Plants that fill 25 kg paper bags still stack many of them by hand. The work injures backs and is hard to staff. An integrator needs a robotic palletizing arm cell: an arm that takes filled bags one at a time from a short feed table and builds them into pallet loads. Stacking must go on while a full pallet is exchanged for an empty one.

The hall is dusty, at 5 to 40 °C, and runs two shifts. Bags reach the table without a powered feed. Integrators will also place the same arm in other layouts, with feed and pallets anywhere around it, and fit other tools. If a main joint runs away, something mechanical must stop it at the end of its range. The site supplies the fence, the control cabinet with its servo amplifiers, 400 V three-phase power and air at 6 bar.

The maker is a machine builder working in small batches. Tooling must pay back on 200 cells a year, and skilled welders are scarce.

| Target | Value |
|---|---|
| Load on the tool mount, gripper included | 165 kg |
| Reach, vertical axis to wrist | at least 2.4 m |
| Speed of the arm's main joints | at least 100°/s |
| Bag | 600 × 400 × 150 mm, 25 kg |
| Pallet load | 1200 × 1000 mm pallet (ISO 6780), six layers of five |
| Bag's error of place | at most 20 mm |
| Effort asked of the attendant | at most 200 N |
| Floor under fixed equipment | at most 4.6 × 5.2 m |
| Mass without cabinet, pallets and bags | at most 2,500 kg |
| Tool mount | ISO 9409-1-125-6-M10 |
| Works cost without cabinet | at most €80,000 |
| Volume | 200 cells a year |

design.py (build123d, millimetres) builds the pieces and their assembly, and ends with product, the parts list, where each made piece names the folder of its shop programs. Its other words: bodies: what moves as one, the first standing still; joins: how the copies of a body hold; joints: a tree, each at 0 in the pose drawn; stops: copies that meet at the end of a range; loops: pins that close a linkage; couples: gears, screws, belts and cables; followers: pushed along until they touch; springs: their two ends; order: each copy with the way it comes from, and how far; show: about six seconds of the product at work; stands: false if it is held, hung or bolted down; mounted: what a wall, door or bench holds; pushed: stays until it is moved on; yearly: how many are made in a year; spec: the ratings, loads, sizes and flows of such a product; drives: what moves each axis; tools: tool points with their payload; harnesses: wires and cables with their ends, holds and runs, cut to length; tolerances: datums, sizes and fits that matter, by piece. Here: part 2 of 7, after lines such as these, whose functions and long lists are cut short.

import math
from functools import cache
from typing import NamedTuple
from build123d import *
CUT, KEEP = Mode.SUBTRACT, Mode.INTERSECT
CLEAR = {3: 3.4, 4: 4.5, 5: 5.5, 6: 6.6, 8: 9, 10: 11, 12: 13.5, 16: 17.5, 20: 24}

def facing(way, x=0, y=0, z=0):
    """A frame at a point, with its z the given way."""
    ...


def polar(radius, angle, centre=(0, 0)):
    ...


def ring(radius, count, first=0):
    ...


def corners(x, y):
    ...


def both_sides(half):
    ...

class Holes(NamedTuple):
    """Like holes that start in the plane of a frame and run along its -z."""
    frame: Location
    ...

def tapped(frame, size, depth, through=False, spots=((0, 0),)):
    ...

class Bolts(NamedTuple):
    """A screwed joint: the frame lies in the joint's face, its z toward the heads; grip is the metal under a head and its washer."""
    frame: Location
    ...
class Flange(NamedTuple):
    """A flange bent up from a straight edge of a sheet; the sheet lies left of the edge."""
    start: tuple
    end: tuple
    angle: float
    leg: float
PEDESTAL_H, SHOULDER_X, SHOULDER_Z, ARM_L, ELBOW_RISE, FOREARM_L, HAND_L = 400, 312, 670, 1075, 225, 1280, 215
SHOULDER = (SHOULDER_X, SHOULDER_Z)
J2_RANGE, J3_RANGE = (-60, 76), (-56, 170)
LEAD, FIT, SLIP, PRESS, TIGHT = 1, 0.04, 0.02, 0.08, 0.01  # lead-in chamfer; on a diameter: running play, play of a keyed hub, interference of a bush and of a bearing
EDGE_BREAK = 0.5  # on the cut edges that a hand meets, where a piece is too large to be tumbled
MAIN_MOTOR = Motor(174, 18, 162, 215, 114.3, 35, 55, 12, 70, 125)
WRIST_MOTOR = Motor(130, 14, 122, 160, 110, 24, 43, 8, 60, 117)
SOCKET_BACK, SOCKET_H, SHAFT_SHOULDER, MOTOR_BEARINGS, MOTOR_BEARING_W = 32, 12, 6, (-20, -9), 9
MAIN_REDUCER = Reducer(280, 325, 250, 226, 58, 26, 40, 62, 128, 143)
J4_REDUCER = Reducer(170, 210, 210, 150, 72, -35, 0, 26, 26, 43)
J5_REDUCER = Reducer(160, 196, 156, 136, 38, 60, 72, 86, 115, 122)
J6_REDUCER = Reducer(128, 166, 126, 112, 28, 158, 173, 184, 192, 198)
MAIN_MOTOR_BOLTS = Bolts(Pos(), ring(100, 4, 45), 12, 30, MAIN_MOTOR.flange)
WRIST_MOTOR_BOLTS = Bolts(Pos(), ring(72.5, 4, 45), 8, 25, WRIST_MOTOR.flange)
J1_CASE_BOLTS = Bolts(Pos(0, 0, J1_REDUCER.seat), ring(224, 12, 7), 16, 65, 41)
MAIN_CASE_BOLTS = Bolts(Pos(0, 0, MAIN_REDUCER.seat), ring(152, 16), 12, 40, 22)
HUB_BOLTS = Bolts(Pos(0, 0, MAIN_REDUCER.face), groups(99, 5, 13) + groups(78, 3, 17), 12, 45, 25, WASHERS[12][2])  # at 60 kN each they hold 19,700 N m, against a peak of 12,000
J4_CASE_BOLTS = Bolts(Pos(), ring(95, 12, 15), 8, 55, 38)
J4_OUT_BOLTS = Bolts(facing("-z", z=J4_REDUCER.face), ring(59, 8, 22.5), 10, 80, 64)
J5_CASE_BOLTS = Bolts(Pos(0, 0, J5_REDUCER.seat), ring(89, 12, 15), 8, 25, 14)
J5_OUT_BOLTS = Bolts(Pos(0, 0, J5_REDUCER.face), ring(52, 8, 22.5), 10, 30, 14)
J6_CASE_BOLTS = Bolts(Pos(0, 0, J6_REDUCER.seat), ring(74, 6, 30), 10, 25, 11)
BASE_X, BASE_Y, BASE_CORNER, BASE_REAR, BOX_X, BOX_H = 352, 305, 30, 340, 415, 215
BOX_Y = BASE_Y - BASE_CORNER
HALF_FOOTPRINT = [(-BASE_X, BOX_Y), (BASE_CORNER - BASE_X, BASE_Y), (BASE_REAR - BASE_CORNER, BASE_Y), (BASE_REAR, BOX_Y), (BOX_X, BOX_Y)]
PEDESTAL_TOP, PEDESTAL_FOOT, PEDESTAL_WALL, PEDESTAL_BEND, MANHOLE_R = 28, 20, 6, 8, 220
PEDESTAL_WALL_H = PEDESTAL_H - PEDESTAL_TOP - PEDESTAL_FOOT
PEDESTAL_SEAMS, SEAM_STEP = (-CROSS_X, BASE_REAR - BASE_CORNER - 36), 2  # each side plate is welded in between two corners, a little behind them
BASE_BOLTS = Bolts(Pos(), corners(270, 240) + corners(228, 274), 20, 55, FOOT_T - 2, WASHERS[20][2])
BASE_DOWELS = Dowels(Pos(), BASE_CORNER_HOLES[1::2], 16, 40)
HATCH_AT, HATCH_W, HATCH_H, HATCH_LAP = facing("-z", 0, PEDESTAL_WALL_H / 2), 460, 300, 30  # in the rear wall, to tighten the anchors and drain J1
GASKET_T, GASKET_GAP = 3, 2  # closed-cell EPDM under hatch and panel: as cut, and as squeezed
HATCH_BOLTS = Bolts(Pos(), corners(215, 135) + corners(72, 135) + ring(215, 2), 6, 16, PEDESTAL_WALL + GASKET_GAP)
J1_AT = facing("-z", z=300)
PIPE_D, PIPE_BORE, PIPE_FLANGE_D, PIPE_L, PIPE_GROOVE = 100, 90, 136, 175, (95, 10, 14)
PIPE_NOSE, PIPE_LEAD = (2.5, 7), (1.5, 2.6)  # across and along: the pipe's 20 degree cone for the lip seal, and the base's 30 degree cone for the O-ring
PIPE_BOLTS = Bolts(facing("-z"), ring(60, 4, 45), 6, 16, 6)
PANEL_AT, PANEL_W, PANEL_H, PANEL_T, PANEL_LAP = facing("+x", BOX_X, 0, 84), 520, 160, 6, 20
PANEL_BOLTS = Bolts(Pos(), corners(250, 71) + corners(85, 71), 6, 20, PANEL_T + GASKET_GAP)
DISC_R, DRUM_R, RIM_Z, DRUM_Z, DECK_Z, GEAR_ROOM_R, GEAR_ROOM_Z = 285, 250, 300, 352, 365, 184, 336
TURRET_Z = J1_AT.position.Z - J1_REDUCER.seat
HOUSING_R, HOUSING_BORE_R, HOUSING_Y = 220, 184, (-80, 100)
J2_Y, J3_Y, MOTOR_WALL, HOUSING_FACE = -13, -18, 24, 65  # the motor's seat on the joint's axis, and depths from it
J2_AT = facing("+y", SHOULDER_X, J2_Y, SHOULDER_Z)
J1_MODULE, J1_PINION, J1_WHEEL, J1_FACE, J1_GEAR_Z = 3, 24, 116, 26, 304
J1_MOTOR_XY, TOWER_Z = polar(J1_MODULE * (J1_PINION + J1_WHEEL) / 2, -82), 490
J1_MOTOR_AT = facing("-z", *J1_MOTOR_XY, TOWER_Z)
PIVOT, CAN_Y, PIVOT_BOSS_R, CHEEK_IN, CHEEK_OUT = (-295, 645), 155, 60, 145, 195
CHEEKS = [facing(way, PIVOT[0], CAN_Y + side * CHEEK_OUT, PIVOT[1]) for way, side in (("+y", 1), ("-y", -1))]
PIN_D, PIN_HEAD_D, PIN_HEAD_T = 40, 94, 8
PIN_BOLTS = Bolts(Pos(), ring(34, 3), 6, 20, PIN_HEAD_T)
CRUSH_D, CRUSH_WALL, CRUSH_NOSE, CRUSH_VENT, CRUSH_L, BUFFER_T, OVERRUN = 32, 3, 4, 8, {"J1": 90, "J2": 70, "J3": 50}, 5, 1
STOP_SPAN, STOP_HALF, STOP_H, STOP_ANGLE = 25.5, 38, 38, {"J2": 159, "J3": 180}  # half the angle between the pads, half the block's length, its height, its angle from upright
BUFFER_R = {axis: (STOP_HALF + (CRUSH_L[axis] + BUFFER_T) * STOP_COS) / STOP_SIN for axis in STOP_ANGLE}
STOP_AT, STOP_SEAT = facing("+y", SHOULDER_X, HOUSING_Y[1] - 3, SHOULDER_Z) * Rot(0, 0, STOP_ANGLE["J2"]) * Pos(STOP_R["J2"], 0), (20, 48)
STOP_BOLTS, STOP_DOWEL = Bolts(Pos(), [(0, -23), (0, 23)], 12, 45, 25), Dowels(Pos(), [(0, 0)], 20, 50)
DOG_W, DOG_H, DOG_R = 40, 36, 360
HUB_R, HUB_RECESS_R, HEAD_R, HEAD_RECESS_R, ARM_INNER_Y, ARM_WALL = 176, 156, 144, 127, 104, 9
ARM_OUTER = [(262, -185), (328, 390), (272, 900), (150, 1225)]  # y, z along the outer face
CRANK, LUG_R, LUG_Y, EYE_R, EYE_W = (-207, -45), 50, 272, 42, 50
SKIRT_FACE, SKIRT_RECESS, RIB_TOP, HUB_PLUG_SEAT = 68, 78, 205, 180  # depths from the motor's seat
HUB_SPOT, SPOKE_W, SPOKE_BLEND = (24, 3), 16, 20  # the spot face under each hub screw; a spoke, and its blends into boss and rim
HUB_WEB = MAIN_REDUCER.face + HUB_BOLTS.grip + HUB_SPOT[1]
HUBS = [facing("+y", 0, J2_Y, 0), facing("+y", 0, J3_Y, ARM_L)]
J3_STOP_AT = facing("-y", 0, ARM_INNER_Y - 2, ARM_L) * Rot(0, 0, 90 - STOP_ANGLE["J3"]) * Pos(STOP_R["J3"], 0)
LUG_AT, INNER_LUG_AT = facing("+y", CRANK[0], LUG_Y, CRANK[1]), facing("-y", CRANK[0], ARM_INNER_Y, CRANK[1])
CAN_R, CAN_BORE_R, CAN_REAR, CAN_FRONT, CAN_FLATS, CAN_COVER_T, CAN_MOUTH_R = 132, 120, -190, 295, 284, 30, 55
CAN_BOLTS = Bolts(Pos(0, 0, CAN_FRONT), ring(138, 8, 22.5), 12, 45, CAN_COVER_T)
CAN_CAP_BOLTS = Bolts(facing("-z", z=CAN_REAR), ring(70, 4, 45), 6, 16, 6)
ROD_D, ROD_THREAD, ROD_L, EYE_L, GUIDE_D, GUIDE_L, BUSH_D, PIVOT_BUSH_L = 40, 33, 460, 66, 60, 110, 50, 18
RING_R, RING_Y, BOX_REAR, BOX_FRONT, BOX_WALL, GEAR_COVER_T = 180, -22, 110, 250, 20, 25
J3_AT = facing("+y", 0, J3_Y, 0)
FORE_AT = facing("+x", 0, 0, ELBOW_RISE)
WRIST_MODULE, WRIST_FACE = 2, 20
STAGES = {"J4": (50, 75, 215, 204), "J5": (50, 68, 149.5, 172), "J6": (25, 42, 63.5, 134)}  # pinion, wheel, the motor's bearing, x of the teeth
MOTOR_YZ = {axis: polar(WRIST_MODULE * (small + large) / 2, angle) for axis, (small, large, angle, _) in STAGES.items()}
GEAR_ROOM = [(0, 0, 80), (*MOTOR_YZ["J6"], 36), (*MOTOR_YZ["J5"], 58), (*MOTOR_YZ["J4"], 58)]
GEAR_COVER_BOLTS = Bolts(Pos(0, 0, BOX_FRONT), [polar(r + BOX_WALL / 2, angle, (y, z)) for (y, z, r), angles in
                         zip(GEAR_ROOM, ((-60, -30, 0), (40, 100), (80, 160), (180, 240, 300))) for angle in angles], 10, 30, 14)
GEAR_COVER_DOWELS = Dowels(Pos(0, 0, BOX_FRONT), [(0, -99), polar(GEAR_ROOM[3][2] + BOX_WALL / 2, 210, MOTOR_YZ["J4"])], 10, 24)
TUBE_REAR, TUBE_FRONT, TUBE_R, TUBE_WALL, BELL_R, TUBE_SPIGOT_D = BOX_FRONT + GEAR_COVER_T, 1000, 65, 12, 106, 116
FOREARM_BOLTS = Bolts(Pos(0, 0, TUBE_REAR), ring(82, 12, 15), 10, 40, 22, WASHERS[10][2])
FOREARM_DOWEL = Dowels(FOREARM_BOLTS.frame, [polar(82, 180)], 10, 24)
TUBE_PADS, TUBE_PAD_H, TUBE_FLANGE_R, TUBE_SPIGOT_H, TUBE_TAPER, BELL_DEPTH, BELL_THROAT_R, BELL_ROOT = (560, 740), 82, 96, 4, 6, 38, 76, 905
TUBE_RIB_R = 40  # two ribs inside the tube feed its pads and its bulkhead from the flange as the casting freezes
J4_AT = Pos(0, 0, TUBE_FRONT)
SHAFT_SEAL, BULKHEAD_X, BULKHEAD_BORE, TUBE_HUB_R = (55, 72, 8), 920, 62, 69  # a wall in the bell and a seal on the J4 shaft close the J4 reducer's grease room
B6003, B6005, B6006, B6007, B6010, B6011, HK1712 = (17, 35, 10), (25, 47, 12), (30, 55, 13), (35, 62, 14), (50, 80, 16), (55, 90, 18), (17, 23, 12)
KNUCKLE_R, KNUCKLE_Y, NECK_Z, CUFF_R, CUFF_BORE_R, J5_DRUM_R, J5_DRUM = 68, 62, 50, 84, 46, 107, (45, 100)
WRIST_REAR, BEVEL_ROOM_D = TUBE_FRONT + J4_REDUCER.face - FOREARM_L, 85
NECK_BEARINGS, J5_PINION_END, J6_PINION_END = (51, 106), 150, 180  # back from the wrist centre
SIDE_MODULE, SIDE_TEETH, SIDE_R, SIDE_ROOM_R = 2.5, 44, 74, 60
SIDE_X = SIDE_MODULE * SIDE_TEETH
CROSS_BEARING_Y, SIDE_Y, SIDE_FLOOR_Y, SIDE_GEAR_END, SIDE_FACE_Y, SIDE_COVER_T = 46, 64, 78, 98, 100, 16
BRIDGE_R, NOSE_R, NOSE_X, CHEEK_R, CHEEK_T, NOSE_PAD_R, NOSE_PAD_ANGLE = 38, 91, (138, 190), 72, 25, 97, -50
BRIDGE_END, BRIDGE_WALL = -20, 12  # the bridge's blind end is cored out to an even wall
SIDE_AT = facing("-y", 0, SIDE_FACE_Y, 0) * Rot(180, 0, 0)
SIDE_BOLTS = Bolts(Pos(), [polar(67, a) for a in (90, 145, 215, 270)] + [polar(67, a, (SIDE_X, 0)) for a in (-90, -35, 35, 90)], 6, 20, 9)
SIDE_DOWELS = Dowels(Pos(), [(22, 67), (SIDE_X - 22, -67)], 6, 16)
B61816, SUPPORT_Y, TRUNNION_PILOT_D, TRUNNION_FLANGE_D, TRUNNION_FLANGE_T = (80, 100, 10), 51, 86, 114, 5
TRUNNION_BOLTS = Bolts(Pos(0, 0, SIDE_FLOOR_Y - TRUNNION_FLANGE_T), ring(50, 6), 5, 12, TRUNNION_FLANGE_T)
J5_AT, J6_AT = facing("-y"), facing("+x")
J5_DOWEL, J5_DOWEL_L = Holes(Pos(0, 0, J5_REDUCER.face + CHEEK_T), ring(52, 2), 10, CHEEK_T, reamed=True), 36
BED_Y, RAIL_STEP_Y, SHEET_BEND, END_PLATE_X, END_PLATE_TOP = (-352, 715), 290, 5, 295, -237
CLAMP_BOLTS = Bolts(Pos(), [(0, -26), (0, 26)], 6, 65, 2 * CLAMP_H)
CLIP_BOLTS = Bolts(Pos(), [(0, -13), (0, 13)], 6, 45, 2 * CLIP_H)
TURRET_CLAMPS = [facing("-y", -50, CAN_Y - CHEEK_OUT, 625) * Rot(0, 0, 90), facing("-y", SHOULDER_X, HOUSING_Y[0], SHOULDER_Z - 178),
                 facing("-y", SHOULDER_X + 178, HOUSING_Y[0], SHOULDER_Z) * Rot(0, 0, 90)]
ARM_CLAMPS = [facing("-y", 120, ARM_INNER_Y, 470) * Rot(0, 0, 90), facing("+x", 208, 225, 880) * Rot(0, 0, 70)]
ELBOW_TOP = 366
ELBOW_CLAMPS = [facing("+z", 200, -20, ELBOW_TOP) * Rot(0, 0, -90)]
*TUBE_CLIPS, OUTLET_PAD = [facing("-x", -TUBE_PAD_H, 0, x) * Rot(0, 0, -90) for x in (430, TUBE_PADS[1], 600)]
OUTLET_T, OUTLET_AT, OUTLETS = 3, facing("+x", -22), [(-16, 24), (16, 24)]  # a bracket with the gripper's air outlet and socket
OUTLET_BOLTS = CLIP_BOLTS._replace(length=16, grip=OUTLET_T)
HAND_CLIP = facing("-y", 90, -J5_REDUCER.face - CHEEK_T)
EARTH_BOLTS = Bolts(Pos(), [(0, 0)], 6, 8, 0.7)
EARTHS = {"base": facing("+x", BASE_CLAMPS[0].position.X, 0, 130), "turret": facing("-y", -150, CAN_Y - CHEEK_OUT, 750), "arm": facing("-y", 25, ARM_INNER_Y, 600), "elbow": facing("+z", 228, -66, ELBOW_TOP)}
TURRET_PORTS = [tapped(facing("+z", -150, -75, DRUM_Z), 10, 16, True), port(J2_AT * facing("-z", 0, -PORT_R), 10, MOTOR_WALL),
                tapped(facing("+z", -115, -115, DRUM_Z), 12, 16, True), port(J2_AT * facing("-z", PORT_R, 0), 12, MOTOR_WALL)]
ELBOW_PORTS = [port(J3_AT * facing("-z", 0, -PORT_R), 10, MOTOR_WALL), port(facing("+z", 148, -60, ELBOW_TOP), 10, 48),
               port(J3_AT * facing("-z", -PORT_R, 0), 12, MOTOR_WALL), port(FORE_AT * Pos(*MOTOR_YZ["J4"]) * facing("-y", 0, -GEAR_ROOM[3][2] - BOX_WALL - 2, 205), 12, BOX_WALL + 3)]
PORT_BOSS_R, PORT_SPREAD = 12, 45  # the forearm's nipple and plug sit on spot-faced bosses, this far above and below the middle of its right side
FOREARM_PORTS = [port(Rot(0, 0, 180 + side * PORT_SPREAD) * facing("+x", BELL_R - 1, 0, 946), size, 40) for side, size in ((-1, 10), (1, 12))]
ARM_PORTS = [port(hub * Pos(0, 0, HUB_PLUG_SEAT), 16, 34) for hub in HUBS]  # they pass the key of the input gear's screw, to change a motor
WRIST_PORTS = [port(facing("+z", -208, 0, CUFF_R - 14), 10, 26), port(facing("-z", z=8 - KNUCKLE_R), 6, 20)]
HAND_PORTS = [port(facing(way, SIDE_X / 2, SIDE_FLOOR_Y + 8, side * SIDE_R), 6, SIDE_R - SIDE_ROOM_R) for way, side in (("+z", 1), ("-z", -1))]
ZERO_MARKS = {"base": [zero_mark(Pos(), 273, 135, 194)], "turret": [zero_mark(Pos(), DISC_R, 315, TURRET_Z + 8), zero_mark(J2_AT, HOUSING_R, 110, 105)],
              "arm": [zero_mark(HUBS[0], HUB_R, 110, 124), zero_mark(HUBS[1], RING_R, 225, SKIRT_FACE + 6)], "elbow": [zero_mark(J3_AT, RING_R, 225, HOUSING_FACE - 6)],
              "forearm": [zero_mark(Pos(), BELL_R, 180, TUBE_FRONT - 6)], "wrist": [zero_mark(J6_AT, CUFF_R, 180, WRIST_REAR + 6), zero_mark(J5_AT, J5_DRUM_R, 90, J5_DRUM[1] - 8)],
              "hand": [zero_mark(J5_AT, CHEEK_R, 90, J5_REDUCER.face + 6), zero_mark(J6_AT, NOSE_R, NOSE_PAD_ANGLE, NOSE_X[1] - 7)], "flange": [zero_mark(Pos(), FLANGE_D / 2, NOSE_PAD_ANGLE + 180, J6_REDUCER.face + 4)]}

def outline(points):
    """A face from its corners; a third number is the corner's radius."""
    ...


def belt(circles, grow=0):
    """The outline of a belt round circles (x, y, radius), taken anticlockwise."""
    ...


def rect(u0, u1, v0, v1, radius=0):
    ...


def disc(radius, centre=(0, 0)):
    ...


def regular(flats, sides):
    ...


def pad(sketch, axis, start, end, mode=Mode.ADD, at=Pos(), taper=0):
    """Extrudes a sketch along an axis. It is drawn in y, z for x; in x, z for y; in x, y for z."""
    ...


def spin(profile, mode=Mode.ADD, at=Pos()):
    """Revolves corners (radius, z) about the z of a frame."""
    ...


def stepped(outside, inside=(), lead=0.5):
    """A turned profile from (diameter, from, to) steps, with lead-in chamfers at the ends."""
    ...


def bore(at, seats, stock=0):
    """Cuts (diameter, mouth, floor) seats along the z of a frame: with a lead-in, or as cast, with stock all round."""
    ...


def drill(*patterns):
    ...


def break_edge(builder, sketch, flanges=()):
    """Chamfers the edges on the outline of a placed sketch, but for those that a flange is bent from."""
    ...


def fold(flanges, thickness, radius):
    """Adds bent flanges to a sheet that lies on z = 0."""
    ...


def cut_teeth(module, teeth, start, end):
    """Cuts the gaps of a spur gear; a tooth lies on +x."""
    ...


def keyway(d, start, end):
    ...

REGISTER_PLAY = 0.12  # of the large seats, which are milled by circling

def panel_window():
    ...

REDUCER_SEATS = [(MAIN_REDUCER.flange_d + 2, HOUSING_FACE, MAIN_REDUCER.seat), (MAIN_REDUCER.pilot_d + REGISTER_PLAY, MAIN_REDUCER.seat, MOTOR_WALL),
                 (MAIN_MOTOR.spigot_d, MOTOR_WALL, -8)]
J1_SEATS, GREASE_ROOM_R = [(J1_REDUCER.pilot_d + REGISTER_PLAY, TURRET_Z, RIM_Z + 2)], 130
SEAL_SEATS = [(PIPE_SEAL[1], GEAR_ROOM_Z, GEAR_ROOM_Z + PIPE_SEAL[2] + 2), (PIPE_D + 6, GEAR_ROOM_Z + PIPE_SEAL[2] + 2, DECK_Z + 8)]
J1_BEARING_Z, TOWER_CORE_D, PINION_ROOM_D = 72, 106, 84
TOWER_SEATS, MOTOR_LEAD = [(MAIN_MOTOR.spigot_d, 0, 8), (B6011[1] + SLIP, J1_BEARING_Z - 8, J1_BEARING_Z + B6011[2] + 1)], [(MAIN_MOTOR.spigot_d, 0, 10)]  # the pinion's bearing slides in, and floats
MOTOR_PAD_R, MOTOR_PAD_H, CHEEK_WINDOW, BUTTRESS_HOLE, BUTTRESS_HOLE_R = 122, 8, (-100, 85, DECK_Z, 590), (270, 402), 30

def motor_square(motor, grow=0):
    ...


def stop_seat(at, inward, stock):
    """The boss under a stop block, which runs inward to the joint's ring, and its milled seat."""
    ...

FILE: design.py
def turret_body(stock=0):
    left, right = CAN_Y + CHEEK_OUT, CAN_Y - CHEEK_OUT
    with BuildPart() as turret:
        spin([(0, TURRET_Z - stock), (DISC_R, TURRET_Z - stock), (DISC_R, RIM_Z, 4), (DRUM_R, RIM_Z, 8), (DRUM_R, DRUM_Z, 8), (0, DRUM_Z)])
        # the tray under the balancer, its rear wall and the two cheeks
        pad(rect(-205, 160, right + 4, left - 8), "z", 340, DECK_Z)
        pad(disc(80), "z", 340, DECK_Z)
        pad(outline([(-215, 340), (-190, 340), (-255, 478), (-277, 478)]), "y", right + 4, left - 8)
        pad(outline([(167, 336, 6), (167, 470, 40), (118, 524, 40), (-268, 692), (-345, 620), (-218, 336, 6)]), "y", left - 34, left - 4)
        pad(outline([(-218, 336), (240, 336), (260, 862), (70, 785, 200), (-280, 785, 25), (-352, 690, 25), (-345, 620)]), "y", right, right + 36)
        for cheek in CHEEKS:
            pad(disc(PIVOT_BOSS_R), "z", CHEEK_IN - CHEEK_OUT, stock, at=cheek)
        # the shoulder housing on its buttress
        pad(disc(HOUSING_R, SHOULDER), "y", *HOUSING_Y)
        pad(outline([(125, 345), (235, 290), (275, 290, 20), (485, 545), (140, 545)]), "y", HOUSING_Y[0] + 6, HOUSING_Y[1] - 6)
        pocket = outline([(150, DRUM_Z + 2, 10), (DRUM_R + 2, DRUM_Z + 2, 6), (DRUM_R + 2, 316, 5), (270, 316, 5), (442, 526), (162, 526)])
        pad((pocket - disc(HOUSING_R - 2, SHOULDER)).face(), "y", HOUSING_Y[0], HOUSING_Y[1] - 28, CUT)
        pad(disc(BUTTRESS_HOLE_R, BUTTRESS_HOLE), "y", 0, HOUSING_Y[1], CUT)
        spin([(0, -90), (HOUSING_R - 24, -90), (HOUSING_R - 24, 34, 8), (176, 34, 8), (172, MOTOR_PAD_H, 4), (0, MOTOR_PAD_H)], CUT, J2_AT)
        pad(disc(GREASE_ROOM_R), "z", MOTOR_WALL, HOUSING_FACE, CUT, J2_AT)
        pad(disc(HOUSING_BORE_R, SHOULDER), "y", J2_Y + HOUSING_FACE, HOUSING_Y[1], CUT)
        for place in TURRET_CLAMPS[1:]:
            pad(rect(-14, 14, -40, 40, 8), "z", -102, 0, at=place)
        stop_seat(STOP_AT, 48, stock)
        # the tower of the J1 motor, the shelf beside it, and the dog for the J1 stop
        pad(disc(MOTOR_PAD_R), "z", -stock, MOTOR_PAD_H + 1, at=J2_AT)
        pad(motor_square(MAIN_MOTOR, 2), "z", -stock, 26, at=J1_MOTOR_AT)
        spin([(0, 20), (86, 20), (86, 28), (64, 60, 20), (64, TOWER_Z - RIM_Z + 5), (0, TOWER_Z - RIM_Z + 5)], at=J1_MOTOR_AT)
        pad(rect(-110, -50, -325, -200, 10), "z", 324, 342)
        dog = outline(both_sides([(DRUM_R - 12, 1.4 * DOG_W), (DISC_R + 32, DOG_W / 2, 20), (DOG_R, DOG_W / 2, 4)]))
        pad(dog, "z", TURRET_Z + 4, TURRET_Z + 4 + DOG_H, at=Rot(0, 0, 90))
        # cable window, gear room and seats
        pad(rect(*CHEEK_WINDOW, 30), "y", right - 1, right + 40, CUT)
        spin([(0, TURRET_Z - 10), (GEAR_ROOM_R, TURRET_Z - 10), (GEAR_ROOM_R, RIM_Z - 2), (208, RIM_Z - 2, 3), (208, GEAR_ROOM_Z, 8), (0, GEAR_ROOM_Z)], CUT)
        bore(Pos(), J1_SEATS + SEAL_SEATS, stock)
        spin(stepped([(TOWER_CORE_D, 0, TOWER_SEATS[1][1]), (PINION_ROOM_D, TOWER_SEATS[1][1], TOWER_Z - RIM_Z + 1)], lead=0), CUT, J1_MOTOR_AT)
        bore(J1_MOTOR_AT, TOWER_SEATS, stock)
        bore(J2_AT, REDUCER_SEATS + MOTOR_LEAD, stock)
        for cheek in CHEEKS:
            bore(cheek, CHEEK_SEATS, stock)
    return turret.part


CHEEK_SEATS = [(PIN_D, 0, CHEEK_IN - CHEEK_OUT - 4)]
TURRET_HOLES = {"under": [J1_CASE_BOLTS.taps().moved(J1_AT)], "motors": [MAIN_MOTOR_BOLTS.taps().moved(seat * Rot(180, 0, 0)) for seat in (J1_MOTOR_AT, J2_AT)],
                "left": [MAIN_CASE_BOLTS.taps().moved(J2_AT), STOP_BOLTS.taps().moved(STOP_AT), STOP_DOWEL.lower().moved(STOP_AT)],
                "jig": [*[PIN_BOLTS.taps().moved(cheek) for cheek in CHEEKS], *[CLAMP_BOLTS.taps().moved(place) for place in TURRET_CLAMPS], *TURRET_PORTS,
                        EARTH_BOLTS.taps().moved(EARTHS["turret"]), *ZERO_MARKS["turret"]],
                # holes in tray, shelf, cheek, buttress and housing, by which the casting is held for machining
                "holding": [Holes(Pos(0, 0, DECK_Z), [(-175, 295), (-175, 250), (-120, 295), (100, 295), (145, 295), (145, 268)], CLEAR[6], DECK_Z - 340),
                          Holes(Pos(0, 0, 342), [(x, -308) for x in (-96, -80, -64)], CLEAR[6], 18),
                          Holes(facing("-y", y=CAN_Y - CHEEK_OUT), [(x, z) for x in (-170, -100, -30, 40) for z in (670, 695)] + [(x, 722) for x in (-300, -275, -250)], CLEAR[6], 36),
                          Holes(facing("+y", y=HOUSING_Y[1] - 6), [(z, x) for x, z in ((195, 400), (215, 425), (312, 390), (316, 414))], CLEAR[6], 22),
                          Holes(J2_AT * Pos(0, 0, HOUSING_FACE), [polar(179.5, angle) for angle in (-20, 5, 30, 55, 120, 145, 215)], CLEAR[6], 40)]}
TURRET_RIMS = {"under": disc(DISC_R).moved(Pos(0, 0, TURRET_Z)), "top": motor_square(MAIN_MOTOR, 2).moved(J1_MOTOR_AT),
               "left": disc(PIVOT_BOSS_R).moved(CHEEKS[0]), "right": disc(MOTOR_PAD_R).moved(J2_AT)}


def machined(body, holes, rims=()):
    with BuildPart() as casting:
        add(body)
        for rim in rims:
            break_edge(casting, rim)
        drill(*sum(holes.values(), []))
    return casting.part


def make_turret():
    return machined(turret_body(), TURRET_HOLES, TURRET_RIMS.values())


HUB_SEATS = [(MAIN_REDUCER.out_d + REGISTER_PLAY, MAIN_REDUCER.body_end + 4, MAIN_REDUCER.face)]
LUG_SEATS, INNER_LUG_SEATS, HUB_RELIEF_R = [(PIN_D + 2, 0, -72)], [(PIN_D, 0, -98)], 40


def stop_lugs(axis, travel):
    """The two lugs, in x and z, that meet the stop of an axis as it goes through this travel."""
    faces = [(90 - STOP_ANGLE[axis] - end + way * (STOP_SPAN + OVERRUN), way) for end, way in zip(sorted(travel), (1, -1))]
    tip = BUFFER_R[axis] + CRUSH_D / 2 + 2
    return [outline([polar(170, face), (*polar(tip, face), 2), (*polar(tip, face + 10 * way), 8), polar(170, face + 22 * way)]) for face, way in faces]


def hub_pocket(radius):
    """One of the three pockets between a hub's spokes."""
    apex = (SPOKE_W / 2 / math.sin(math.radians(60)), 0)
    sector = (outline([apex, polar(400, -60, apex), polar(400, 60, apex)]) & (disc(radius) - disc(38))).face()
    with BuildPart() as pocket:
        pad(sector.fillet_2d(SPOKE_BLEND, sector.vertices()), "z", HUB_WEB, RIB_TOP)
        fillet(pocket.edges().group_by(Axis.Z)[0], 4)
    return pocket.part


def arm_body(stock=0):
    side = [(0, 0), (HUB_R - 4, -30), (226, 410, 900), (197, 930, 120), (HEAD_R - 9, ARM_L + 45), (0, ARM_L), (3 - HEAD_R, ARM_L - 25),
            (-104, 880, 300), (-72, 760, 300), (-46, 300, 380), (-148, 88)]
    hollow = [(172, 60, 4), (226 - ARM_WALL, 410, 890), (197 - ARM_WALL, 928, 100), (160, 1015, 6), (80, 925, 130), (-106, 932, 8), (ARM_WALL - 72, 762, 310),
              (ARM_WALL - 46, 298, 390), (-100, 165, 6), (100, 188, 150)]
    pockets = {radius: hub_pocket(radius - 9) for radius in (HUB_RECESS_R, HEAD_RECESS_R)}
    with BuildPart() as room:
        pad(outline(hollow), "y", ARM_INNER_Y + ARM_WALL, 340)
        pad(outline([(0, -185), *[(y - ARM_WALL, z) for y, z in ARM_OUTER], (0, 1225)]), "x", -300, 300, KEEP)
    with BuildPart() as arm:
        pad(outline(side), "y", ARM_INNER_Y, 340)
        pad(disc(HUB_R), "z", SKIRT_FACE, 360, at=HUBS[0])
        spin([(0, SKIRT_FACE), (RING_R, SKIRT_FACE), (RING_R, 84, 3), (HEAD_R, 106, 12), (HEAD_R, 360), (0, 360)], at=HUBS[1])
        pad(belt([(-40, 0, 128), (*CRANK, LUG_R)]), "y", ARM_INNER_Y, 340)
        pad(rect(-16, 16, -42, 42, 8), "z", -16, 0, at=ARM_CLAMPS[1])
        for lug in stop_lugs("J2", [-end for end in J2_RANGE]):
            pad(lug, "y", ARM_INNER_Y, ARM_INNER_Y + CRUSH_D)
        add(room.part, mode=CUT)
        stop_seat(J3_STOP_AT, 70, stock)
        # the hubs: a recess with three spokes outside, the reducer's room inside
        for hub, (radius, pocket) in zip(HUBS, pockets.items()):
            spin([(0, HUB_PLUG_SEAT), (23, HUB_PLUG_SEAT), (25, RIB_TOP), (34, RIB_TOP), (36, RIB_TOP - 3), (radius - 3, RIB_TOP - 14, 3), (radius + 2, 360), (0, 360)], CUT, hub)
            add([pocket.moved(hub * Rot(0, 0, turn)) for turn in (60, 180, 300)], mode=CUT)
            pad(disc(MAIN_REDUCER.flange_d / 2 + 4), "z", SKIRT_FACE, SKIRT_RECESS, CUT, hub)
            pad(disc(MAIN_REDUCER.body_d / 2 + 4), "z", SKIRT_FACE, HUB_SEATS[0][1], CUT, hub)
            pad(disc(HUB_RELIEF_R), "z", SKIRT_FACE, MAIN_REDUCER.face + 4, CUT, hub)
            bore(hub, HUB_SEATS, stock)
        pad(outline([(0, -185), *ARM_OUTER, (0, 1225)]), "x", -300, 300, KEEP)
        pad(disc(LUG_R - 2), "z", -20, stock, at=LUG_AT)
        pad(disc(LUG_R + 3), "z", stock, 40, CUT, LUG_AT)
        # the fork for the balancer's eye
        pad(belt([(*CRANK, EYE_R + 4), (-250, 110, 40), (-330, -45, 40), (-215, -200, 40)]), "y", CAN_Y - EYE_W / 2 - 2, CAN_Y + EYE_W / 2 + 2, CUT)
        pad(disc(PIN_D / 2 - 3, CRANK), "y", ARM_INNER_Y, LUG_Y, CUT)
        bore(LUG_AT, LUG_SEATS, stock)
        bore(INNER_LUG_AT, INNER_LUG_SEATS, stock)
        # windows for the core and the harness
        pad(rect(80, 160, 510, 720, 36), "y", ARM_INNER_Y - 1, ARM_INNER_Y + ARM_WALL + 1, CUT)
        pad(rect(135, 235, 640, 845, 40), "x", 175, 240, CUT)
        pad(disc(40, (90, 300)), "y", ARM_INNER_Y - 1, ARM_INNER_Y + ARM_WALL + 1, CUT)
    return arm.part


ARM_HOLES = {"hubs": [HUB_BOLTS.clear(sunk=HUB_SPOT[1])._replace(counterbore=HUB_SPOT).moved(hub) for hub in HUBS], "ports": ARM_PORTS,
             "jig": [PIN_BOLTS.taps().moved(LUG_AT), *[CLAMP_BOLTS.taps(wall).moved(place) for place, wall in zip(ARM_CLAMPS, (ARM_WALL, 22))],
                     EARTH_BOLTS.taps(ARM_WALL).moved(EARTHS["arm"]), STOP_BOLTS.taps().moved(J3_STOP_AT), STOP_DOWEL.lower().moved(J3_STOP_AT), *ZERO_MARKS["arm"]]}


def make_lower_arm():
    return machined(arm_body(), ARM_HOLES)


CAN_PIVOTS = [facing(way, side * (CHEEK_IN - 2), 0, 0) for way, side in (("+x", 1), ("-x", -1))]
CAN_PIVOT_SEATS = [(BUSH_D, 0, -30)]
CAN_SEATS = [(2 * CAN_BORE_R + 2, CAN_FRONT, CAN_FRONT - 8)]


def can_body(stock=0):
    with BuildPart() as can:
        spin([(0, CAN_REAR), (CAN_R, CAN_REAR, 28), (CAN_R, CAN_FRONT), (0, CAN_FRONT)])
        pad(regular(CAN_FLATS, 8), "z", CAN_FRONT - 32, CAN_FRONT + stock)
        for pivot in CAN_PIVOTS:
            spin([(0, -28), (60, -28), (45, -13, 16), (45, stock), (0, stock)], at=pivot)
        spin([(0, CAN_REAR), (CAN_MOUTH_R, CAN_REAR), (CAN_MOUTH_R, CAN_REAR + 14), (CAN_BORE_R - 1, CAN_REAR + 14, 16),
              (CAN_BORE_R - 1, CAN_FRONT + stock), (0, CAN_FRONT + stock)], CUT)
        bore(Pos(), CAN_SEATS, stock)
        for pivot in CAN_PIVOTS:
            bore(pivot, CAN_PIVOT_SEATS, stock)
    return can.part


CAN_HOLES = {"front": [CAN_BOLTS.taps()], "jig": [CAN_CAP_BOLTS.taps(14)]}


def make_balancer_can():
    return machined(can_body(), CAN_HOLES)


WRIST_MOTORS = {axis: FORE_AT * Pos(*MOTOR_YZ[axis], BOX_REAR) for axis in STAGES}
WRIST_MOTOR_SEATS = {axis: [(WRIST_MOTOR.spigot_d, 0, 6), (WRIST_MODULE * (STAGES[axis][0] + 3), 6, BOX_WALL + 4)] for axis in STAGES}
J3_RECESS_R, J3_RECESS, ELBOW_NECK_TOP, ELBOW_BLEND = 120, J3_Y - RING_Y, 206, 16
RING_BOSSES = [J3_AT * Rot(0, 0, angle) * facing("+x", RING_R + 4, 0, 44) for angle in (-53, -163)]  # tapped, for the user's brackets


def elbow_blends():
    section = (belt(GEAR_ROOM, BOX_WALL) + rect(RING_Y, J3_Y + HOUSING_FACE, -150, 0)).clean().face()
    return section.fillet_2d(ELBOW_BLEND, [corner for corner in section.vertices() if round(corner.X) in (RING_Y, J3_Y + HOUSING_FACE) and -140 < corner.Y < 0])


def elbow_body(stock=0):
    face_y = J3_Y + HOUSING_FACE
    with BuildPart() as elbow:
        # the neck, as wide as the ring, and its blends into the gearbox; 165 kg at 1 g sideways stress it to 75 MPa at most
        pad(outline([polar(RING_R - 1, -31), (BOX_FRONT - 6, 60, 40), (BOX_FRONT - 6, ELBOW_NECK_TOP), (BOX_REAR + 10, ELBOW_NECK_TOP), polar(RING_R - 1, 101)]), "y", RING_Y, face_y)
        pad(belt(GEAR_ROOM, BOX_WALL), "z", BOX_REAR + 4, BOX_FRONT + stock, at=FORE_AT)
        pad(elbow_blends(), "z", BOX_REAR + 4, BOX_FRONT - 6, at=FORE_AT)
        for seat in WRIST_MOTORS.values():
            pad(motor_square(WRIST_MOTOR, 4), "z", -stock, BOX_WALL, at=seat)
        pad(rect(132, 244, -80, 35, 10), "z", 325, ELBOW_TOP)
        pad(disc(14), "z", -10, 0, at=ELBOW_PORTS[3].frame)
        for lug in stop_lugs("J3", J3_RANGE):
            pad(lug, "y", 4, ARM_INNER_Y - 4)
        spin([(0, 0), (RING_R + 5, 0, 4), (RING_R + 5, 70), (0, 70)], CUT, facing("+y", y=face_y))
        pad(disc(RING_R), "y", RING_Y, face_y)
        for boss in RING_BOSSES:
            pad(disc(14), "z", -8, 0, at=boss)
        # the wall and shelf that guard the J3 motor
        pad(outline([(0, -150), (0, 130), (-150, 110), (-168, -150)]), "x", 140, 154)
        pad(outline([(38, -125), (52, -186), (68, -186), (72, -142, 10), (140, -142, 6), (140, -160), (158, -160), (158, -125)]), "y", -170, face_y - 3)
        pad(belt(GEAR_ROOM), "z", BOX_REAR + BOX_WALL, BOX_FRONT + 10, CUT, FORE_AT)
        pad(disc(GREASE_ROOM_R), "z", MOTOR_WALL, HOUSING_FACE, CUT, J3_AT)
        pad(disc(J3_RECESS_R - stock), "z", -J3_RECESS, -stock, CUT, J3_AT)
        bore(J3_AT, REDUCER_SEATS + MOTOR_LEAD, stock)
        for axis, seat in WRIST_MOTORS.items():
            bore(seat, WRIST_MOTOR_SEATS[axis], stock)
    return elbow.part


ELBOW_HOLES = {"left": [MAIN_CASE_BOLTS.taps().moved(J3_AT)], "right": [MAIN_MOTOR_BOLTS.taps().moved(J3_AT * Rot(180, 0, 0)), *ELBOW_PORTS[::2]],
               # holes in the neck, by which the casting is held for machining
               "holding": [Holes(facing("-y", y=RING_Y), [(192, 64), (214, 52)], CLEAR[8], J3_Y + HOUSING_FACE - RING_Y)],
               "front": [GEAR_COVER_BOLTS.taps().moved(FORE_AT), GEAR_COVER_DOWELS.lower().moved(FORE_AT)],
               "rear": [WRIST_MOTOR_BOLTS.taps().moved(seat * Rot(180, 0, 0)) for seat in WRIST_MOTORS.values()],
               "jig": [*[CLAMP_BOLTS.taps().moved(place) for place in ELBOW_CLAMPS], *ELBOW_PORTS[1::2], EARTH_BOLTS.taps().moved(EARTHS["elbow"]), *ZERO_MARKS["elbow"],
                       *[tapped(boss, 8, 10) for boss in RING_BOSSES]]}


def make_elbow_housing():
    return machined(elbow_body(), ELBOW_HOLES)

def bell_profile(stock=0):
    """The inside of the bell, from its mouth to the back of its bulkhead."""
    seat, seal, front, wall = J4_REDUCER.pilot_d / 2 - stock, SHAFT_SEAL[1] / 2, TUBE_FRONT + stock, BULKHEAD_X + stock
    seal_seat = [] if stock else [(seal + LEAD, wall), (seal, wall - LEAD), (seal, wall - SHAFT_SEAL[2] - LEAD)]
    steps = [(seat + LEAD, front), (seat, front - LEAD), (seat, front - BELL_DEPTH), (BELL_THROAT_R - stock, front - BELL_DEPTH), (62 - stock, wall), *seal_seat]
    return steps + [(BULKHEAD_BORE / 2 - stock, z) for z in (steps[-1][1], BELL_ROOT)]


def forearm_body(stock=0):
    inner, rear, flange = TUBE_R - TUBE_WALL, TUBE_REAR - stock, TUBE_REAR + FOREARM_BOLTS.grip
    spigot = (TUBE_SPIGOT_D - FIT) / 2 + stock
    with BuildPart() as forearm:
        tip = rear - TUBE_SPIGOT_H
        spin([(inner - TUBE_TAPER, tip), (spigot - LEAD, tip), (spigot, tip + LEAD), (spigot, rear), (TUBE_FLANGE_R, rear), (TUBE_FLANGE_R, flange + stock), (TUBE_HUB_R, flange + stock), (TUBE_HUB_R, flange + 4),
              (TUBE_R, 340), (TUBE_R, 885), (76, 890), (76, 915), (84, 920), (BELL_R, 962, 10), (BELL_R, TUBE_FRONT + stock), *bell_profile(stock), (inner, BELL_ROOT, 6)])
        for hole in FOREARM_PORTS:
            pad(disc(PORT_BOSS_R), "z", -22, stock, at=hole.frame)
        rib = outline(both_sides([(TUBE_RIB_R, 14, 6), (inner - 3, 24), (inner + 2, 10)]))
        for angle in (90, 180):
            pad(rib, "z", tip, BELL_ROOT, at=Rot(0, 0, angle))
        for x in TUBE_PADS:
            pad(rect(-25, 25, x - 14, x + 14, 8), "y", inner + 4, TUBE_PAD_H)
        for place in TUBE_CLIPS + [OUTLET_PAD]:
            pad(rect(-14, 14, -25, 25, 8), "z", inner + 4 - TUBE_PAD_H, 0, at=place)
    return forearm.part


FOREARM_HOLES = {"jig": [FOREARM_BOLTS.clear()._replace(frame=facing("-z", z=TUBE_REAR)), J4_CASE_BOLTS.taps().moved(J4_AT), FOREARM_DOWEL.upper(), *FOREARM_PORTS, *ZERO_MARKS["forearm"],
                         OUTLET_BOLTS.taps().moved(OUTLET_PAD), *[CLIP_BOLTS.taps().moved(place) for place in TUBE_CLIPS + [facing("+y", 0, TUBE_PAD_H, x) for x in TUBE_PADS]]]}


def make_forearm():
    rims = [(TUBE_FLANGE_R, TUBE_REAR), (TUBE_FLANGE_R, TUBE_REAR + FOREARM_BOLTS.grip), (BELL_R, TUBE_FRONT)]
    return machined(forearm_body(), FOREARM_HOLES, [disc(radius).moved(Pos(0, 0, z)) for radius, z in rims])


SHOULDER_D = 58.5  # passes a small mitre gear, and stops a 6007
END_CAP_X, NECK_BORE = 44, 54
BEVEL_FLOOR = -48
BEVEL_ROOM = (BEVEL_ROOM_D - 2, END_CAP_X, BEVEL_FLOOR + 2)  # milled in line with the bearing's seat
WRIST_FRONT_SEATS = [(BEVEL_ROOM_D, KNUCKLE_R + 2, END_CAP_X), (B6007[1] - TIGHT, BEVEL_FLOOR, -NECK_BEARINGS[0] - B6007[2])]
WRIST_REAR_SEATS = [(J4_REDUCER.out_d, WRIST_REAR - 4, WRIST_REAR), (B6007[1] - TIGHT, -124, -NECK_BEARINGS[1])]
WRIST_RIGHT_SEATS = [(J5_REDUCER.flange_d + 2, J5_DRUM[1], J5_REDUCER.seat), (J5_REDUCER.pilot_d, J5_REDUCER.seat, J5_REDUCER.start - 1)]
CROSS_SEATS = [(B61816[1] - TIGHT, KNUCKLE_Y, SUPPORT_Y), (92, SUPPORT_Y, SUPPORT_Y - 2), (75, SUPPORT_Y - 2, 15)]


def wrist_body(stock=0):
    with BuildPart() as wrist:
        spin([(0, WRIST_REAR - 4), (CUFF_R, WRIST_REAR - 4), (CUFF_R, -190, 12), (NECK_Z - 2, -155), (0, -155)], at=J6_AT)
        pad(rect(2 - KNUCKLE_Y, KNUCKLE_Y - 2, -NECK_Z, NECK_Z, 36), "x", -190, 0)
        pad(disc(KNUCKLE_R), "y", -J5_DRUM[0] - 5, KNUCKLE_Y + stock)
        spin([(0, J5_DRUM[0]), (J5_DRUM_R, J5_DRUM[0], 8), (J5_DRUM_R, J5_DRUM[1], 3), (0, J5_DRUM[1])], at=J5_AT)
        pad(outline([(-195, -40), (-195, -78), (-102, -92), (-102, -40)]), "z", -14, 14)
        spin([(0, WRIST_REAR - 10), (CUFF_BORE_R, WRIST_REAR - 10), (CUFF_BORE_R, -190), (36, -165), (36, -124), (NECK_BORE / 2, -124), (NECK_BORE / 2, 0), (0, 0)], CUT, J6_AT)
        pad(disc(BEVEL_ROOM[0] / 2 - stock), "z", BEVEL_ROOM[1] + stock, BEVEL_ROOM[2] + stock, CUT, J6_AT)
        pad(disc(38), "z", 0, BEVEL_FLOOR, CUT, J6_AT)
        pad(disc(BEVEL_ROOM_D / 2), "z", 20, J5_REDUCER.start + stock, CUT, J5_AT)
        bore(J6_AT, WRIST_FRONT_SEATS + WRIST_REAR_SEATS, stock)
        bore(J5_AT, WRIST_RIGHT_SEATS, stock)
        bore(facing("+y"), CROSS_SEATS, stock)
        for hole in WRIST_PORTS:
            pad(disc(12), "z", 0, 20, CUT, hole.frame)
    return wrist.part


J4_IN_WRIST = facing("+x", TUBE_FRONT - FOREARM_L)
WRIST_HOLES = {"rear": [J4_OUT_BOLTS.taps().moved(J4_IN_WRIST)], "right": [J5_CASE_BOLTS.taps().moved(J5_AT)], "jig": WRIST_PORTS + ZERO_MARKS["wrist"]}


def make_wrist_body():
    return machined(wrist_body(), WRIST_HOLES)


NOSE_SEATS = [(J6_REDUCER.flange_d + 1, NOSE_X[1], J6_REDUCER.seat), (J6_REDUCER.pilot_d, J6_REDUCER.seat, J6_REDUCER.start - 1), (61, J6_REDUCER.start - 1, SIDE_X + 8)]
BRIDGE_AT = facing("+y", SIDE_X)
BRIDGE_SEATS = [(B6007[1] - TIGHT, SIDE_FLOOR_Y, CROSS_BEARING_Y), (SHOULDER_D, CROSS_BEARING_Y, 5)]
TRUNNION_SEATS = [(TRUNNION_FLANGE_D + 1, SIDE_FLOOR_Y, SIDE_FLOOR_Y - TRUNNION_FLANGE_T), (TRUNNION_PILOT_D, SIDE_FLOOR_Y - TRUNNION_FLANGE_T, SIDE_Y - 7)]


def side_case(radius):
    return belt([(0, 0, radius), (SIDE_X, 0, radius)])


def hand_body(stock=0):
    cheek = J5_REDUCER.face
    with BuildPart() as hand:
        spin([(0, SIDE_X - 10), (36, SIDE_X - 10), (40, SIDE_X + 10), (40, NOSE_X[0], 4), (NOSE_R, NOSE_X[0], 8), (NOSE_R, NOSE_X[1], 2), (0, NOSE_X[1])], at=J6_AT)
        pad(disc(BRIDGE_R, (SIDE_X, 0)), "y", BRIDGE_END, SIDE_Y + 2)
        pad(side_case(SIDE_R), "y", SIDE_Y, SIDE_FACE_Y + stock)
        pad(disc(KNUCKLE_R + 1), "y", SIDE_Y - stock, SIDE_FLOOR_Y)  # both faces of the J5 running gap are milled
        # the right cheek, which the J5 reducer carries, and its foot
        pad(outline([(0, CHEEK_R - 1), (0, 1 - CHEEK_R), (172, -62, 20), (172, 62, 20)]), "y", -cheek - CHEEK_T, 3 - cheek)
        pad(rect(-1, CHEEK_R + 1, -CHEEK_R, CHEEK_R), "y", stock - cheek, 5 - cheek, CUT)
        pad(disc(CHEEK_R), "y", -cheek - CHEEK_T, stock - cheek)
        pad(outline(both_sides([(-cheek - 6, 58), (-80, 86, 30), (50, 86, 30), (SIDE_Y + 6, 45)])), "x", NOSE_X[0] + 1, NOSE_X[0] + 30)
        for y in (-9, 9):
            pad(rect(y - 5, y + 5, NOSE_X[0] + 3, NOSE_X[0] + 33, 2), "x", NOSE_R - 6, NOSE_PAD_R, at=J6_AT * Rot(0, 0, NOSE_PAD_ANGLE))
        pad(side_case(SIDE_ROOM_R), "y", SIDE_FLOOR_Y, 120, CUT)
        core, floor = BRIDGE_R - BRIDGE_WALL, BRIDGE_END + BRIDGE_WALL
        spin([(0, floor), (core, floor, 4), (core, CROSS_BEARING_Y), (0, CROSS_BEARING_Y)], CUT, BRIDGE_AT)
        bore(J6_AT, NOSE_SEATS, stock)
        bore(BRIDGE_AT, BRIDGE_SEATS, stock)
        bore(facing("+y"), TRUNNION_SEATS, stock)
    return hand.part


HAND_HOLES = {"front": [J6_CASE_BOLTS.taps().moved(J6_AT)], "left": [SIDE_DOWELS.lower().moved(SIDE_AT)],
              "taps": [SIDE_BOLTS.taps().moved(SIDE_AT), TRUNNION_BOLTS.taps(SIDE_FLOOR_Y - TRUNNION_FLANGE_T - SIDE_Y).moved(facing("+y"))],
              "right": [J5_OUT_BOLTS.clear(sunk=CHEEK_T - J5_OUT_BOLTS.grip).moved(J5_AT), J5_DOWEL.moved(J5_AT), CLIP_BOLTS.taps().moved(HAND_CLIP)], "jig": HAND_PORTS + ZERO_MARKS["hand"]}


def make_tilting_housing():
    return machined(hand_body(), HAND_HOLES)


# ======== Turned, milled and cut pieces of the arm
def turned(profile, *holes):
    with BuildPart() as piece:
        spin(profile)
        if holes:
            drill(*holes)
    return piece.part


def plate(sketch, thickness, windows=(), holes=(), flanges=(), bend=SHEET_BEND, broken=()):
    with BuildPart() as piece:
        pad(sketch, "z", 0, thickness)
        for level in broken:
            break_edge(piece, sketch.moved(Pos(0, 0, level)), flanges)
        for window in windows:
            pad(window, "z", 0, thickness, CUT)
        fold(flanges, thickness, bend)
        if flanges and broken:
            chamfer(piece.edges().filter_by(Axis.X).group_by(Axis.Z)[-1], EDGE_BREAK)
        if holes:
            drill(*holes)
    return piece.part


def bush(outside, shaft, length, *feeds):
    return turned(stepped([(outside + PRESS, 0, length)], greased_bore(shaft, 0, length, *feeds)))


def end_washer(outside, screw, thickness, *holes):
    return turned(stepped([(outside, 0, thickness)], [(CLEAR[screw], 0, thickness)]), *holes)


PEDESTAL_TOP_HOLES = [holes.moved(Pos(0, 0, PEDESTAL_TOP)) for holes in (BASE_BOLTS.taps(PEDESTAL_TOP), BASE_DOWELS.lower())]
HATCH_HOLES = HATCH_BOLTS.taps(PEDESTAL_WALL).moved(HATCH_AT)
# Eight M20 floor anchors. Above each the top has a hole for drill and socket; a notch in its manhole passes the harness
ANCHORS, ANCHOR_D, ANCHOR_ACCESS_D, HARNESS_NOTCH = corners(300, 150) + corners(130, 255), 24, 46, (150, 295, -50, 50, 30)
CORNER_SET, SQUARE_SET = (PEDESTAL_BEND + PEDESTAL_WALL) * math.tan(math.radians(22.5)), PEDESTAL_BEND + PEDESTAL_WALL
REAR_HALF = BOX_Y - SQUARE_SET
FRONT_CORNER_W, REAR_CORNER_W = (end - BASE_CORNER - CORNER_SET - abs(seam) for end, seam in zip((BASE_X, BASE_REAR), PEDESTAL_SEAMS))


def end_flanges(half, angle, leg):
    return [Flange((half, 0), (half, PEDESTAL_WALL_H), angle, leg), Flange((-half, PEDESTAL_WALL_H), (-half, 0), angle, leg)]


def corner_flange(width):
    return end_flanges(width, 45, BASE_CORNER * math.sqrt(2) - CORNER_SET)[:1]


REAR_FLANGES = end_flanges(REAR_HALF, 90, BOX_X - BASE_REAR - SQUARE_SET)


def make_pedestal_top():
    windows = [(disc(MANHOLE_R) + rect(*HARNESS_NOTCH)).face()] + [disc(ANCHOR_ACCESS_D / 2, spot) for spot in ANCHORS]
    return plate(outline(both_sides(HALF_FOOTPRINT)), PEDESTAL_TOP, windows, PEDESTAL_TOP_HOLES, broken=[0, PEDESTAL_TOP])


def make_pedestal_foot():
    return plate(outline(both_sides(HALF_FOOTPRINT)), PEDESTAL_FOOT, [disc(MANHOLE_R)] + [disc(ANCHOR_D / 2, spot) for spot in ANCHORS], broken=[0, PEDESTAL_FOOT])


def make_pedestal_side():
    return plate(rect(*PEDESTAL_SEAMS, 0, PEDESTAL_WALL_H), PEDESTAL_WALL)


def pedestal_corner(width):
    return plate(rect(0, width, 0, PEDESTAL_WALL_H), PEDESTAL_WALL, flanges=corner_flange(width), bend=PEDESTAL_BEND)


def make_pedestal_front_corner():
    return pedestal_corner(FRONT_CORNER_W)


def make_pedestal_rear_corner():
    return pedestal_corner(REAR_CORNER_W)


def hatch_outline(inset, radius):
    return rect(inset - HATCH_W / 2, HATCH_W / 2 - inset, inset - HATCH_H / 2, HATCH_H / 2 - inset, radius)


def make_pedestal_rear():
    window = hatch_outline(HATCH_LAP, 30).moved(Pos(HATCH_AT.position))
    return plate(rect(-REAR_HALF, REAR_HALF, 0, PEDESTAL_WALL_H), PEDESTAL_WALL, [window], [HATCH_HOLES], REAR_FLANGES, PEDESTAL_BEND)


def make_pedestal_hatch():
    return plate(hatch_outline(0, 10), PEDESTAL_WALL, [disc(CLEAR[6] / 2, spot) for spot in HATCH_BOLTS.spots], broken=[0, PEDESTAL_WALL])


def make_hatch_gasket():
    return plate(hatch_outline(0, 10), GASKET_T, [hatch_outline(HATCH_LAP, 30)] + [disc(CLEAR[6] / 2, spot) for spot in HATCH_BOLTS.spots])


def make_pedestal_front():
    return plate(rect(PEDESTAL_WALL * 0.75 - BOX_Y, BOX_Y - PEDESTAL_WALL * 0.75, 0, PEDESTAL_WALL_H), PEDESTAL_WALL)


PIPE_HOLES = PIPE_BOLTS.clear()


def make_centre_pipe():
    grip, (across, along) = PIPE_BOLTS.grip, PIPE_NOSE
    with BuildPart() as pipe:
        spin(stepped([(PIPE_FLANGE_D, -grip, 0), (PIPE_D, 0, PIPE_GROOVE[1]), PIPE_GROOVE, (PIPE_D, PIPE_GROOVE[2], PIPE_L)], [(PIPE_BORE, -grip, PIPE_L)], 1.5))
        spin([(PIPE_D / 2 - across, PIPE_L), (PIPE_D / 2 + across, PIPE_L - 2 * along), (PIPE_D / 2 + across, PIPE_L)], CUT)
        drill(PIPE_HOLES)
    return pipe.part


def make_pipe_grommet():
    """One half of the split grommet that closes the turret's deck round the trunk."""
    seat, lip = SEAL_SEATS[1][0] / 2 + 0.2, TRUNK_D / 2 + 0.5
    with BuildPart() as half:
        spin([(seat - 8, -8), (seat - 1, -8), (seat, -6), (seat, 0), (seat + 3, 0), (seat + 3, 4), (lip + 4, 14), (lip, 14), (lip, 11), (seat - 8, 2)])
        split(bisect_by=Plane.XZ)
    return half.part


# The panel's fittings
POWER_SOCKET, SIGNAL_SOCKET, AIR_INLET, TOOL_SOCKET, EARTH_STUD, BATTERY, BATTERY_LEAD = (-50, 0), (15, 0), (-120, 25), (-120, -25), (-165, -30), (165, 0), (48, 22)
BOARD_XY, BOARD_W, BOARD_H, BOARD_T, SPACER_H = (120, 0), 130, 90, 1.6, 10
BOARD_BOLTS = Bolts(Pos(), corners(BOARD_W / 2 - 5, BOARD_H / 2 - 5), 3, 6, BOARD_T)
# Heavy-duty housings: size 24B with pins for power, 16B with sockets for the encoders, so that neither takes the other's hood
SOCKET_BOLTS, SIGNAL_BOLTS, INSERT_DEPTH = Bolts(Pos(), corners(16, 65), 4, 8, 4), Bolts(Pos(), corners(16, 51.5), 4, 8, 4), 15
SOCKETS = {POWER_SOCKET: SOCKET_BOLTS, SIGNAL_SOCKET: SIGNAL_BOLTS}
BATTERY_BOLTS = Bolts(Pos(), [(-66, 0), (66, 0)], 4, 8, 4)
PANEL_HOLES = [*[bolts.taps(PANEL_T).moved(Pos(*spot, PANEL_T)) for spot, bolts in SOCKETS.items()], BATTERY_BOLTS.taps(PANEL_T).moved(Pos(*BATTERY, PANEL_T)),
               BOARD_BOLTS.taps(PANEL_T).moved(Pos(*BOARD_XY, PANEL_T)), tapped(Pos(*EARTH_STUD, PANEL_T), 6, PANEL_T, True)]


def socket_outline(bolts, half_width, past, radius):
    """A rectangle that ends so far past a socket's screws."""
    half = bolts.spots[0][1] + past
    return rect(-half_width, half_width, -half, half, radius)


def panel_outline():
    return rect(-PANEL_W / 2, PANEL_W / 2, -PANEL_H / 2, PANEL_H / 2, 5)


def make_connector_panel():
    windows = [socket_outline(bolts, 18, -11, 2).moved(Pos(*spot)) for spot, bolts in SOCKETS.items()] + [disc(8.1, AIR_INLET), disc(8.1, TOOL_SOCKET)]
    windows += [disc(6.2, (BATTERY[0] + BATTERY_LEAD[0], BATTERY_LEAD[1]))] + [disc(CLEAR[6] / 2, spot) for spot in PANEL_BOLTS.spots]
    return plate(panel_outline(), PANEL_T, windows, PANEL_HOLES, broken=[0, PANEL_T])


def make_panel_gasket():
    return plate(panel_outline(), GASKET_T, [panel_window()] + [disc(CLEAR[6] / 2, spot) for spot in PANEL_BOLTS.spots])


OUTLET_HALF, OUTLET_H, OUTLET_FOLD = 32, 40, OUTLET_T + SHEET_BEND
OUTLET_FLANGES, OUTLET_HOLES = [Flange((-OUTLET_HALF, OUTLET_FOLD), (OUTLET_HALF, OUTLET_FOLD), 90, 26)], OUTLET_BOLTS.clear().moved(OUTLET_AT.inverse())


def make_outlet_bracket():
    face = outline([(-OUTLET_HALF, OUTLET_FOLD), (OUTLET_HALF, OUTLET_FOLD), (OUTLET_HALF, OUTLET_H, 8), (-OUTLET_HALF, OUTLET_H, 8)])
    return plate(face, OUTLET_T, [disc(8.1, spot) for spot in OUTLETS], [OUTLET_HOLES], OUTLET_FLANGES)


def make_encoder_board():
    return plate(rect(-BOARD_W / 2, BOARD_W / 2, -BOARD_H / 2, BOARD_H / 2), BOARD_T, [disc(1.6, spot) for spot in BOARD_BOLTS.spots])


SLEEVE_FLANGE_D, SLEEVE_BORE, GEAR_WEB = 184, 108, (8, 20)
CENTRE_GEAR_BOLTS = Bolts(Pos(0, 0, GEAR_WEB[0]), ring(80, 6), 8, 20, GEAR_WEB[1] - GEAR_WEB[0])


def make_centre_gear():
    with BuildPart() as gear:
        spin(stepped([(J1_MODULE * (J1_WHEEL + 2), 0, J1_FACE)], [(SLEEVE_FLANGE_D + FIT, 0, GEAR_WEB[0]), (120, *GEAR_WEB), (300, GEAR_WEB[1], J1_FACE)]))
        cut_teeth(J1_MODULE, J1_WHEEL, 0, J1_FACE)
        drill(CENTRE_GEAR_BOLTS.clear())
    return gear.part


J1_PINION_END = TOWER_Z - J1_GEAR_Z
J1_PINION_TEETH = (J1_PINION_END - J1_FACE, J1_PINION_END)
J1_CLIP = (52, 64, 2)  # DIN 471, 55
J1_CLIP_GROOVE = (J1_CLIP[0], J1_BEARING_Z - J1_CLIP[2], J1_BEARING_Z)


def pinion(motor, module, teeth, band, hub, mouth):
    """A pinion keyed on a motor's shaft and drawn against its shoulder by an end screw."""
    seat = motor.shaft + 1
    with BuildPart() as gear:
        spin(stepped(hub + [(module * (teeth + 2), *band)], [(motor.shaft_d, SHAFT_SHOULDER, seat)] + [(mouth, seat, band[1])] * (band[1] > seat)))
        cut_teeth(module, teeth, *band)
        keyway(motor.shaft_d, SHAFT_SHOULDER, seat)
    return gear.part


def make_j1_pinion():
    shoulder = J1_BEARING_Z + B6011[2]
    hub = [(B6011[0] - 0.2, SHAFT_SHOULDER, J1_CLIP_GROOVE[1]), J1_CLIP_GROOVE, (B6011[0] + TIGHT, J1_BEARING_Z, shoulder), (62, shoulder, J1_PINION_TEETH[0])]
    return pinion(MAIN_MOTOR, J1_MODULE, J1_PINION, J1_PINION_TEETH, hub, 44)


def wrist_band(axis, origin=0):
    return STAGES[axis][3] - origin, STAGES[axis][3] - origin + WRIST_FACE


def wrist_pinion(axis):
    band = wrist_band(axis, BOX_REAR)
    return pinion(WRIST_MOTOR, WRIST_MODULE, STAGES[axis][0], band, [(44, SHAFT_SHOULDER, band[0])], 33)
